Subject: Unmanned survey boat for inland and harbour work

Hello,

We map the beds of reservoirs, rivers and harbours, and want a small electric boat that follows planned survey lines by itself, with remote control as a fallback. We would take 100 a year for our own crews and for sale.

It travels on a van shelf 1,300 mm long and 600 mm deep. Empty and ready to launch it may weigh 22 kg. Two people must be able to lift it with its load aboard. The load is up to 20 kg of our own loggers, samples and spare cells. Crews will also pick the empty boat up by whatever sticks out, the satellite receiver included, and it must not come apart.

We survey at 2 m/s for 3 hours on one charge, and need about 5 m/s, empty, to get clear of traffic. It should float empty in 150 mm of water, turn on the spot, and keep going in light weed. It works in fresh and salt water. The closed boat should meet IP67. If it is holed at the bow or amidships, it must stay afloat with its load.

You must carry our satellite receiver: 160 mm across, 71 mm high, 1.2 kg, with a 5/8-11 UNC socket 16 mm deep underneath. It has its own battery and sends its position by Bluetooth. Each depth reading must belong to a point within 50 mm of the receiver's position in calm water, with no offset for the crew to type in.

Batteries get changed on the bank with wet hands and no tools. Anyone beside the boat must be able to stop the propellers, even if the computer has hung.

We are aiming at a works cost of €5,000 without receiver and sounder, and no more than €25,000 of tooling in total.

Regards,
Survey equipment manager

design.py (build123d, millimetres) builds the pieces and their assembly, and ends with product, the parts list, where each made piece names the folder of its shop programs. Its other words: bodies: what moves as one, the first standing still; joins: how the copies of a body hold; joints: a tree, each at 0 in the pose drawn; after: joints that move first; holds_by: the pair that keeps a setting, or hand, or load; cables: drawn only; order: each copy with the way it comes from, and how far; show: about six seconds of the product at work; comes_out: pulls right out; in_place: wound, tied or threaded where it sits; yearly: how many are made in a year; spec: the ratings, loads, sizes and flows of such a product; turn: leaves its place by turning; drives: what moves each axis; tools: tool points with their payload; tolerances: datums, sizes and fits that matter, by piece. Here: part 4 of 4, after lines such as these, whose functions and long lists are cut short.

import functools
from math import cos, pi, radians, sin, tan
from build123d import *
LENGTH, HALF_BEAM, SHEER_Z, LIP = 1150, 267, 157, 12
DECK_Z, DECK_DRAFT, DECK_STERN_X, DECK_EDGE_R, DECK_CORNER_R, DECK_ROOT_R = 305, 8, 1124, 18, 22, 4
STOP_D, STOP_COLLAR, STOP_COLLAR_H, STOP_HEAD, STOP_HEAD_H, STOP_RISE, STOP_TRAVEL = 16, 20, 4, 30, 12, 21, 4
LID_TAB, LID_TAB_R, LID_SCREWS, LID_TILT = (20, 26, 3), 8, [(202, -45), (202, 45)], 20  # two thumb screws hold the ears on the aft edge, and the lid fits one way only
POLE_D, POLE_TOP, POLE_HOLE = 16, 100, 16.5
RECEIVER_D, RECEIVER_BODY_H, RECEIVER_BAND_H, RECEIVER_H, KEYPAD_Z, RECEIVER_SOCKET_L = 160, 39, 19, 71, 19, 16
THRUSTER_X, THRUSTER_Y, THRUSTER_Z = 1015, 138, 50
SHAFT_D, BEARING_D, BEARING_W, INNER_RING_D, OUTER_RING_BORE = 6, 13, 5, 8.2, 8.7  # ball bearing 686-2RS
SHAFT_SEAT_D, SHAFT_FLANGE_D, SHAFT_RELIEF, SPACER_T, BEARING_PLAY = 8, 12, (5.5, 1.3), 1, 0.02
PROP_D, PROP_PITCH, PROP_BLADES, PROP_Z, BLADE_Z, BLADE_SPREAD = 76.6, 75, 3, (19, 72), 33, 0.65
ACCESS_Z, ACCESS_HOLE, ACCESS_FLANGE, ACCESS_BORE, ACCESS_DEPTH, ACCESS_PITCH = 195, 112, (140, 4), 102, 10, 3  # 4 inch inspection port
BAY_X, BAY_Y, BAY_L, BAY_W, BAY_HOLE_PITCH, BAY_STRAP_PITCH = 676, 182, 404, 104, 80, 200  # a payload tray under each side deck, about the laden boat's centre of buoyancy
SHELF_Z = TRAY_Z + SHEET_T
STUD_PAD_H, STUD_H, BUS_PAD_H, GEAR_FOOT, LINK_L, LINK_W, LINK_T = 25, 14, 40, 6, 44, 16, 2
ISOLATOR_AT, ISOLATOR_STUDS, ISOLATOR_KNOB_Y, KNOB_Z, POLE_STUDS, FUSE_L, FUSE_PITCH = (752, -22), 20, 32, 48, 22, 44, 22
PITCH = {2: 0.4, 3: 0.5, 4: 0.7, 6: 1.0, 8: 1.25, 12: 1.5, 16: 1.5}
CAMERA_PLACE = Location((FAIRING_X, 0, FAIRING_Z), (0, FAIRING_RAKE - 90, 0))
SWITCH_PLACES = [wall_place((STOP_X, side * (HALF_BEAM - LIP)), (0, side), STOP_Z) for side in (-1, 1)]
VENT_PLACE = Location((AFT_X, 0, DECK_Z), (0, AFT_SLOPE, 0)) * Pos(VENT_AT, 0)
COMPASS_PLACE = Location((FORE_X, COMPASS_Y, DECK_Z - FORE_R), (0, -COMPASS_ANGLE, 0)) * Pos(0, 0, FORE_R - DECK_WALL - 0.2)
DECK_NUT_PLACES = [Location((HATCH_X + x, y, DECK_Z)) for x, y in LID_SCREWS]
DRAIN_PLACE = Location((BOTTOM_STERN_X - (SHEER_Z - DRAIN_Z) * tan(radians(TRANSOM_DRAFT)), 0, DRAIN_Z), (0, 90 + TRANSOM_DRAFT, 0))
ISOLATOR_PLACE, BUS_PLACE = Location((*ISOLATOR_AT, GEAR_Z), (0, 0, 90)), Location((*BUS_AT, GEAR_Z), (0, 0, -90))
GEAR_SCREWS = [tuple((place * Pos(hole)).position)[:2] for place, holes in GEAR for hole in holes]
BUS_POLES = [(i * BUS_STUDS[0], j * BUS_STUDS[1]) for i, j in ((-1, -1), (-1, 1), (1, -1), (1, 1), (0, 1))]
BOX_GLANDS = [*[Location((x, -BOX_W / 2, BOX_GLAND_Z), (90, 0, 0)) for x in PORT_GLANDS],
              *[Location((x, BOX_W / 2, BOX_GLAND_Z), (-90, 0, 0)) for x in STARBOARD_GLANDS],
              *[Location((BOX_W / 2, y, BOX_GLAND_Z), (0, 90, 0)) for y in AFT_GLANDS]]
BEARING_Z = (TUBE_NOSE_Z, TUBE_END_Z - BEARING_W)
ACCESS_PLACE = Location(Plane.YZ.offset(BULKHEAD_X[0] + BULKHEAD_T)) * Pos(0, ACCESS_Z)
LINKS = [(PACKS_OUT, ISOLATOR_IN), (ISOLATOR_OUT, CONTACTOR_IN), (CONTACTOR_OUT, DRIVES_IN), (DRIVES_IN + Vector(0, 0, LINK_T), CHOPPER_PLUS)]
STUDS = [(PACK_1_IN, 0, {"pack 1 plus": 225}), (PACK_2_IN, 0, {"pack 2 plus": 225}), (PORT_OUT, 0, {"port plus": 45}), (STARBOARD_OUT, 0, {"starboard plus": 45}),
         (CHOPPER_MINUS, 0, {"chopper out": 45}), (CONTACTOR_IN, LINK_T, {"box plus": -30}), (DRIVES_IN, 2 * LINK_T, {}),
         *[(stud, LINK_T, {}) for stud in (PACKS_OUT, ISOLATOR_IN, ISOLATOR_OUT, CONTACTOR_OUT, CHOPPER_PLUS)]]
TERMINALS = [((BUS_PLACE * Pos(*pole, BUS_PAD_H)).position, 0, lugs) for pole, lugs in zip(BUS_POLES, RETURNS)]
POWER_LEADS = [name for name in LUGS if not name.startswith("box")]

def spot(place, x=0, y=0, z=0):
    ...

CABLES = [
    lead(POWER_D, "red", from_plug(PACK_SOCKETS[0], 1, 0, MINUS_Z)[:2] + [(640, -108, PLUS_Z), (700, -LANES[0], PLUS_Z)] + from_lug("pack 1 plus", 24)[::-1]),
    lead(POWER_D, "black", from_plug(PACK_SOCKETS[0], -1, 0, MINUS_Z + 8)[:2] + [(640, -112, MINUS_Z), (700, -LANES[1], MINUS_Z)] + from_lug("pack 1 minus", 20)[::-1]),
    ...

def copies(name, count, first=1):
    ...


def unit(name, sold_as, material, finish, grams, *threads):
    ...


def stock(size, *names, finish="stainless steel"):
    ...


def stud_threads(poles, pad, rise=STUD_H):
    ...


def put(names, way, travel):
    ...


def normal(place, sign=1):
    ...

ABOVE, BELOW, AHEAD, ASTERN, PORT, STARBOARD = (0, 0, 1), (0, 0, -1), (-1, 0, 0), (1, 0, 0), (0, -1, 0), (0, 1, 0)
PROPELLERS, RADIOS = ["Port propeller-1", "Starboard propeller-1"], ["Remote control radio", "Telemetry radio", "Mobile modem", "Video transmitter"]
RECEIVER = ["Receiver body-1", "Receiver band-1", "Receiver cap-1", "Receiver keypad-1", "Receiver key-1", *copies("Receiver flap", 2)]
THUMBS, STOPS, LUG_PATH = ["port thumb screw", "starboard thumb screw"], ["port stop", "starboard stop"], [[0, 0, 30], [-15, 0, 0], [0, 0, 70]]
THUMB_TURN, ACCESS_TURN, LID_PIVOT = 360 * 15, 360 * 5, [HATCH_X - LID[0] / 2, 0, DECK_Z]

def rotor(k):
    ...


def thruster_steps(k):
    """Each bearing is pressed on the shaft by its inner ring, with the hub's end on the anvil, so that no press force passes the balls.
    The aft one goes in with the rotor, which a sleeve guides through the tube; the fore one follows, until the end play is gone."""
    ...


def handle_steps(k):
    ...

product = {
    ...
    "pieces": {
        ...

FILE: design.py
        **unit("Negative bus", "bus bar 150 A on its insulator, five M6 terminals", "PA6-GF30 V0", "black plastic", 90, *stud_threads(BUS_POLES, BUS_PAD_H, -STUD_H)),
        **unit("Cable lug", "crimp cable lug 6 mm2, M6, tinned", "copper", "tin", 3),
        **unit("Ring terminal", "crimp ring terminal M6, 0.5-1.5 mm2, tinned", "copper", "tin", 1.5),
        **unit("Spring washer", "spring lock washer M6, DIN 127 B, 6.1 x 11.8 x 1.6", "stainless spring steel 301", "stainless steel", 0.9),
        **unit(RADIOS[0], "remote control radio 2.4 GHz, 5 V 0.5 W", "ABS", "black plastic", 30),
        **unit(RADIOS[1], "telemetry radio 900 MHz, 5 V 2 W", "ABS", "black plastic", 35),
        **unit(RADIOS[2], "4G modem, 5 V 2 W", "ABS", "black plastic", 35),
        **unit(RADIOS[3], "video transmitter 5.8 GHz, 12 V 3 W", "aluminium", "black anodised", 45),
        **stock("ISO7380 M3x8", "Controller screw", "Foot screw", "Board screw", "Hook screw", "Anode screw"),
        **stock("ISO7380 M3x6", "Radio screw"),
        **stock("ISO7380 M4x10", "Handle screw", finish="blackened steel"),
        **stock("ISO7380 M4x10", "Bracket screw", "Payload tray screw"),
        **stock("ISO7380 M4x12", "Mount screw"),
        **stock("ISO4762 M3x12", "Socket screw", "Box lid screw"),
        **stock("ISO4762 M3x20", "Nose screw", "Tail screw"),
        **stock("ISO4762 M3x25", "Cover screw"),
        **stock("ISO4762 M6x10", "Terminal screw"),
        **stock("ISO4762 M4x10", "Sounder screw", "Tray screw", "Plate screw", "Switchgear screw"),
        **stock("ISO10642 M3x12", "Arm screw"),
        **stock("ISO10642 M4x10", "Pad screw", "Skid screw"),
        **stock("ISO4026 M2x2", "Camera screw"),
        **stock("ISO4026 M4x4", "Collar screw"),
        **stock("ISO4032 M6", "Stud nut"),
        **stock("ISO2338 3x6", "Lip dowel"),
        **stock("CLINCH M4", "Clinch nut"),
        **stock("ISO4035 M12x1", "Pole nut"),
        **stock("ISO4035 M12x1.5", "Drain nut", "Vent nut"),
        **stock("INSERT M3x4", "Radio insert", finish="brass"),
        **stock("INSERT M3x6", "Lid insert", "Board insert", "Rim insert", "Foot insert", finish="brass"),
        **stock("INSERT M4x8", "Stringer insert", "Bearer insert", "Well insert", "Mount insert", finish="brass"),
        **stock("ORING 11x1.5", "Pole O-ring", finish="black rubber"),
        **stock("ORING 20x2", "Socket O-ring", finish="black rubber"),
        **stock("ORING 40x2", "Sounder O-ring", finish="black rubber"),
        **stock("GLAND M12", "Box gland", "Bulkhead gland", finish="black plastic"),
        **stock("GLAND M16", "Motor gland", finish="black plastic"),
    },
    "bodies": {
        "hull": ["Bottom shell-1"],
        "port rotor": rotor(1),
        "starboard rotor": rotor(2),
        "lid": ["Hatch lid-1", "Hatch gasket-1", *copies("Lid insert", 8), *copies("Lid hook", 2), *copies("Hook screw", 4),
                "Pole socket-1", "Socket O-ring-1", *copies("Socket screw", 4), "Pole-1", "Pole O-ring-1", "Pole nut-1", *RECEIVER],
        **{name: [f"Thumb screw-{k}"] for k, name in enumerate(THUMBS, 1)},
        "inspection lid": ["Inspection lid-1"],
        "isolator knob": ["Isolator knob-1"],
        **{name: [f"Stop button-{k}"] for k, name in enumerate(STOPS, 1)},
    },
    "joins": [
        # Methacrylate adhesive for plastics, epoxy in the motors; polyurethane sealant beds metal on a shell, and seals every fitting that passes through one. The foam sticks as it sets.
        # The pole's nut and the camera's screw go in with medium thread lock. So do the thrusters' screws: it seals their threads, as barrier paste does the fits of steel in aluminium.
        *[[name, "Bottom shell-1", "glue"] for name in ["Deck shell-1", "Fore bulkhead-1", "Aft bulkhead-1", "Sounder well-1", "Drain plug-1", "Port foam-1", "Starboard foam-1",
                                                        *copies("Stringer", 2), *copies("Bearer", 4), *copies("Thruster mount", 2)]],
        *[[name, "Deck shell-1", "glue"] for name in ["Fore bulkhead-1", "Aft bulkhead-1", "Camera bezel-1", "Hatch frame-1", "Compass-1", *copies("Backing plate", 8), *copies("Cable clip", 3), *copies("Antenna", 4)]],
        *[[name, "Deck shell-1", "glue"] for name in [*copies("Stop switch", 2), "Vent-1", *copies("Handle", 4), *copies("Deck nut", 2)]],
        *[[name, f"Handle-{1 + k // 4}", "glue"] for k, name in enumerate(copies("Handle screw", 16))],
        *[[name, "Fore bulkhead-1", "glue"] for name in ["Inspection port-1", "Vent-2", "Drain plug-2", *copies("Bulkhead gland", 2)]],
        *[[name, "Control box-1", "glue"] for name in [*copies("Box gland", len(BOX_GLANDS)), "Payload socket-1"]],  # sealant in their threads
        ["Camera window-1", "Camera bezel-1", "glue"],
        ["Hatch gasket-1", "Hatch lid-1", "glue"],  # weatherstrip adhesive on the groove's floor keeps the tube in while the lid is off
        ["Receiver cap-1", "Receiver band-1", "glue"], *[[name, "Receiver body-1", "glue"] for name in RECEIVER[1:] if name != "Receiver cap-1"],  # sealed by its maker
        *[[name, "Bottom shell-1", "press"] for name in copies("Lip dowel", 2)],
        *[[name, "Switchgear plate-1", "press"] for name in copies("Clinch nut", len(GEAR_SCREWS))],
        # The inserts are knurled and melted in hot
        *[[name, f"Stringer-{1 + k // 6}", "press"] for k, name in enumerate(copies("Stringer insert", 12))],
        *[[name, f"Bearer-{1 + k // 2}", "press"] for k, name in enumerate(copies("Bearer insert", 8))],
        *[[name, "Sounder well-1", "press"] for name in copies("Well insert", 4)],
        *[[name, "Hatch lid-1", "press"] for name in copies("Lid insert", 8)],
        *[[name, "Aft bulkhead-1", "press"] for name in copies("Radio insert", 8)],
        *[[name, f"Thruster mount-{1 + k // 6}", "press"] for k, name in enumerate(copies("Mount insert", 12))],
        *[[name, "Control box-1", "press"] for name in copies("Board insert", 8) + copies("Rim insert", 4) + copies("Foot insert", 4)],
        *[[f"{a}-{k}", f"{b}-{k}", how] for k in (1, 2) for a, b, how in (
            ("Bearing tube", "Thruster base", "press"), ("Stator", "Bearing tube", "glue"), ("Shaft", "Rotor hub", "press"), ("Magnet ring", "Rotor hub", "glue"),
            ("Cable grommet", "Bracket", "snap"), ("Motor gland", "Heat spreader", "glue"),  # sealant in the gland's thread backs up its washer and locks it
            ("Motor plug", "Speed controller", "press"), ("Controller plug", "Speed controller", "press"), ("Battery plug", "Battery pack", "press"))],  # plugs hold by their sprung contacts and pull out by hand
        *[[f"Bearing {ring} ring-{n}", f"{seat}-{(n + 1) // 2}", how] for n in range(1, 5)
          for ring, seat, how in (("outer", "Bearing tube", "glue"), ("inner", "Shaft", "press"))],  # retaining compound of medium strength, so that a worn bearing can be drawn
        *[[f"Guard blade-{n}", f"{name}-{(n + 2) // 3}", "weld"] for n in range(1, 7) for name in ("Bracket", "Skid")],  # TIG
        *[[f"Battery strap-{n}", f"{name}-{(n + 1) // 2}", "tie"] for n in range(1, 5) for name in ("Battery pack", "Battery tray")],  # closed by hook and loop
        *[[f"Payload strap-{n}", f"Payload tray-{(n + 1) // 2}", "tie"] for n in range(1, 5)],
    ],
    "joints": [
        {"name": "port propeller", "type": "hinge", "on": "hull", "moves": "port rotor", "at": [THRUSTER_X + BLADE_Z, -THRUSTER_Y, THRUSTER_Z], "axis": [-1, 0, 0]},
        {"name": "starboard propeller", "type": "hinge", "on": "hull", "moves": "starboard rotor", "at": [THRUSTER_X + BLADE_Z, THRUSTER_Y, THRUSTER_Z], "axis": [1, 0, 0]},
        # With both thumb screws out, the lid is raised by its finger notch: it tilts on its fore edge until the hooks are clear, and lifts off
        {"name": "hatch", "type": "turn-slide", "on": "hull", "moves": "lid", "at": LID_PIVOT, "axis": [0, 0, 1], "about": [0, -1, 0], "range": {"turn": [0, LID_TILT], "slide": [0, 100]},
         "after": {**dict.fromkeys(THUMBS, THUMB_TURN), "hatch.turn": LID_TILT}, "comes_out": True, "holds_by": "hand"},
        *[{"name": name, "type": "screw", "on": "hull", "moves": name, "at": place.position, "axis": [0, 0, 1], "pitch": PITCH[4], "range": [0, THUMB_TURN], "comes_out": True}
          for name, place in zip(THUMBS, DECK_NUT_PLACES)],
        {"name": "inspection lid", "type": "screw", "on": "hull", "moves": "inspection lid", "at": ACCESS_PLACE.position, "axis": ASTERN, "pitch": ACCESS_PITCH, "range": [0, ACCESS_TURN], "comes_out": True},
        {"name": "isolator", "type": "hinge", "on": "hull", "moves": "isolator knob", "at": spot(ISOLATOR_PLACE, 0, ISOLATOR_KNOB_Y, KNOB_Z), "axis": [0, 0, 1], "range": [0, 90],
         "holds_by": ["Isolator knob-1", "Isolator-1"]},
        *[{"name": name, "type": "slide", "on": "hull", "moves": name, "at": place.position, "axis": normal(place, -1), "range": [0, STOP_TRAVEL], "holds_by": [f"Stop button-{k}", f"Stop switch-{k}"]}
          for k, (name, place) in enumerate(zip(STOPS, SWITCH_PLACES), 1)],
    ],
    # 0.027 N m an ampere: 850 W give 1.0 N m, and the controller limits at 60 A.
    # Direct drive; a positive angle drives ahead, and the propellers then turn inwards. 6,500 rpm on a pitch of 75 screws 8 m/s, for 5 m/s with slip.
    "drives": [{"joint": joint, "by": [f"Stator-{k}", f"Magnet ring-{k}"], "rated": 1.0, "peak": 1.6, "speed": 39000, "brake": False}
               for k, joint in enumerate(("port propeller", "starboard propeller"), 1)],
    "tools": [{"on": "Payload tray-1", "at": [BAY_X, 0, SHELF_Z], "payload_kg": 20}],  # the middle of the load, which the two payload trays share; the hull floats 42 litres below its seam
    # The seats take none of the bearings' radial play, and the journal at its tightest 0.008
    "tolerances": {"Bearing tube": {"features": [{"at": [0, 0, z + BEARING_W / 2], "d": BEARING_D + BEARING_PLAY, "size": "JS7"} for z in BEARING_Z]},
                   "Shaft": {"features": [{"at": [0, 0, BEARING_Z[1]], "d": SHAFT_D, "size": "js5"}]}},
    "cables": CABLES,
    "order": [
        {"put": ["Bottom shell-1"]},
        {"group": "well", "steps": [{"put": ["Sounder well-1"]}, put(copies("Well insert", 4), ABOVE, 12)]},
        put("@well", ABOVE, 135),
        *[step for k in (1, 2) for step in ({"group": f"mount {k}", "steps": [{"put": [f"Thruster mount-{k}"]}, put(copies("Mount insert", 6, 6 * k - 5), BELOW, 12)]}, put(f"@mount {k}", ABOVE, 30))],
        put("Drain plug-1", normal(DRAIN_PLACE), 20), put("Drain nut-1", normal(DRAIN_PLACE, -1), 15), put(copies("Lip dowel", 2), ABOVE, 10),
        {"group": "fore bulkhead", "steps": [{"put": ["Fore bulkhead-1"]}, put(["Inspection port-1", *copies("Bulkhead gland", 2), "Vent-2", "Drain plug-2"], ASTERN, 15),
                                             put([*copies("Gland nut", 2), "Vent nut-2", "Drain nut-2"], AHEAD, 15)]},
        # The fore bulkhead is bonded into the bare bottom, filleted on both sides and tried with water in the bow; only then is the foam poured against it
        put("@fore bulkhead", ABOVE, 160),
        {"put": ["Port foam-1", "Starboard foam-1"], "in_place": "poured"},
        *[step for k in (1, 2) for step in ({"group": f"stringer {k}", "steps": [{"put": [f"Stringer-{k}"]}, put(copies("Stringer insert", 6, 6 * k - 5), ABOVE, 12)]}, put(f"@stringer {k}", ABOVE, 30))],
        *[step for k in range(1, 5) for step in ({"group": f"bearer {k}", "steps": [{"put": [f"Bearer-{k}"]}, put(copies("Bearer insert", 2, 2 * k - 1), ABOVE, 12)]}, put(f"@bearer {k}", ABOVE, 60))],
        {"group": "aft bulkhead", "steps": [{"put": ["Aft bulkhead-1"]}, put(copies("Radio insert", 8), AHEAD, 10)]}, put("@aft bulkhead", ABOVE, 160),
        put(copies("Payload tray", 2), ABOVE, 50), put(copies("Payload tray screw", 8), ABOVE, 50), {"put": copies("Payload strap", 4), "in_place": "tied"},
        {"group": "camera", "steps": [{"put": ["Camera bezel-1"]}, put("Camera window-1", normal(CAMERA_PLACE), 10),
                                      put("Camera-1", normal(CAMERA_PLACE, -1), 25), put("Camera screw-1", -Plane(CAMERA_PLACE).x_dir, 15)]},
        {"group": "socket", "steps": [{"put": ["Pole socket-1"]}, put("Socket O-ring-1", ABOVE, 15)]},
        {"group": "pole", "steps": [{"put": ["Pole-1"]}, put("Pole O-ring-1", BELOW, 40)]},
        {"group": "lid", "steps": [
            {"put": ["Hatch lid-1"]}, put(copies("Lid insert", 8), BELOW, 10), put("Hatch gasket-1", BELOW, 25), put(copies("Lid hook", 2), BELOW, 10), put(copies("Hook screw", 4), BELOW, 15),
            put("@socket", BELOW, 30), put(copies("Socket screw", 4), BELOW, 20), put("@pole", ABOVE, 50), put("Pole nut-1", BELOW, 15)]},
        {"group": "deck", "steps": [
            {"put": ["Deck shell-1"]}, *[step for k in range(1, 5) for step in handle_steps(k)],
            put(copies("Antenna", 4) + copies("Cable clip", 3) + copies("Deck nut", 2), BELOW, 20),
            put("@camera", normal(CAMERA_PLACE), 40), put("Compass-1", normal(COMPASS_PLACE, -1), 20),
            *[step for k, place in enumerate(SWITCH_PLACES, 1) for step in (
                put([f"Stop switch-{k}", f"Stop button-{k}"], normal(place), 20), put(f"Stop switch nut-{k}", normal(place, -1), 15), put(f"Stop contacts-{k}", normal(place, -1), 10))],
            put("Vent-1", normal(VENT_PLACE), 15), put("Vent nut-1", normal(VENT_PLACE, -1), 15),
            put("Hatch frame-1", BELOW, 30)]},
        # The deck's seam on the fore bulkhead, all above water, is filleted by the hatch and the inspection port; by these the leads of camera and compass are drawn through their glands
        put("@deck", ABOVE, 160), {"put": ["Inspection lid-1"], "path": [[120, 0, 0], [0, 0, 180]]},
        # The drives go in from below; all else goes in, and comes out again, by the hatch
        *thruster_steps(1), *thruster_steps(2),
        {"group": "sounder", "steps": [{"put": ["Echo sounder-1"]}, put("Sounder O-ring-1", BELOW, 35)]},
        put("@sounder", ABOVE, 320), put(copies("Sounder screw", 4), ABOVE, 290),
        *[{"put": names, "path": [[-100, 0, 0], [0, 0, 110]]} for names in ([f"{name}-1" for name in RADIOS], copies("Radio screw", 8))],
        {"group": "control box", "steps": [
            {"put": ["Control box-1"]}, put(copies("Board insert", 8) + copies("Rim insert", 4), ABOVE, 50), put(copies("Foot insert", 4), BELOW, 10),
            put([*copies("Box gland", 4), "Payload socket-1"], PORT, 12), put(copies("Box gland", 5, 5), STARBOARD, 12), put(copies("Box gland", 4, 10), ASTERN, 12),
            put(["Power board-1", "Autopilot board-1"], ABOVE, 50), put(copies("Board screw", 8), ABOVE, 50),
            put("Box gasket-1", ABOVE, 10), put("Box lid-1", ABOVE, 20), put(copies("Box lid screw", 4), ABOVE, 20)]},
        {"group": "equipment", "steps": [{"put": ["Equipment plate-1"]}, put("@control box", ABOVE, 20), put(copies("Foot screw", 4), BELOW, 15)]},
        {"put": ["@equipment"], "path": [[0, 0, 20], [-30, 0, 0], [0, 0, 180]]}, put(copies("Standoff", 4), ABOVE, 200),
        {"group": "switchgear", "steps": [
            {"put": ["Switchgear plate-1"]}, put(copies("Clinch nut", len(GEAR_SCREWS)), BELOW, 10),
            put([*copies("Fuse holder", 2), "Contactor-1", "Brake chopper-1", "Negative bus-1"], ABOVE, 20), put(["Isolator-1", "Isolator knob-1"], ABOVE, 20),
            put(copies("Switchgear screw", len(GEAR_SCREWS)), ABOVE, 60), put(copies("Bus link", len(LINKS) - 1), ABOVE, 40), put(f"Bus link-{len(LINKS)}", ABOVE, 40)]},
        {"put": ["@switchgear"], "path": [[0, 0, 10], [-30, 0, 0], [0, 0, 120]]}, put(copies("Plate screw", 4), ABOVE, 130),
        {"put": [*copies("Cable lug", len(POWER_LEADS)), "Box fuse-1"], "path": LUG_PATH}, {"put": ["Ring terminal-1"], "path": LUG_PATH},
        put(copies("Spring washer", len(STUDS + TERMINALS)), ABOVE, 100),
        put(copies("Stud nut", len(STUDS)), ABOVE, 100), put(copies("Terminal screw", len(TERMINALS)), ABOVE, 100),
        put("Terminal cover-1", ABOVE, 100), put(copies("Cover screw", 2), ABOVE, 110),
        {"put": ["Battery tray-1"], "path": [[0, 0, 20], [40, 0, 0], [0, 0, 180]]}, put("Battery tray-2", ABOVE, 200), put(copies("Tray screw", 8), ABOVE, 200),
        {"put": ["Battery pack-1"], "path": [[0, 0, 20], [40, 0, 0], [0, 0, 180]]}, put("Battery pack-2", ABOVE, 200),
        {"put": copies("Battery strap", 4), "in_place": "tied"}, put(copies("Battery plug", 2), ABOVE, 15),
        {**put("@lid", ABOVE, 60), "turn": {"at": LID_PIVOT, "axis": [0, -1, 0], "angle": LID_TILT}},
        put(copies("Thumb screw", 2), ABOVE, 20),
        put(RECEIVER, ABOVE, 20),
    ],
    "show": [
        {"move": {"port propeller": 1440, "starboard propeller": 1440}, "seconds": 2},
        {"move": {"port propeller": 720, "starboard propeller": 2160}, "seconds": 1.2},
        {"move": {"port propeller": 1440, "starboard propeller": 2880}, "seconds": 1},
        {"move": dict.fromkeys(THUMBS, THUMB_TURN), "seconds": 0.6},
        {"move": {"hatch.turn": LID_TILT}, "seconds": 0.7},
        {"move": {"hatch.turn": 0}, "seconds": 0.6},
        {"move": dict.fromkeys(THUMBS, 0), "seconds": 0.6},
    ],
    "spec": {"size": [LENGTH, 2 * HALF_BEAM, DECK_Z + POLE_TOP + RECEIVER_H], "grams": 16600, "volts": 22.2, "watts": 220, "run_hours": 3, "ip": 67, "use": "boat, outdoor, wet",
             "loads": [{"on": "Handle-1", "newtons": 190, "way": [0, 0, 1]}]},
}
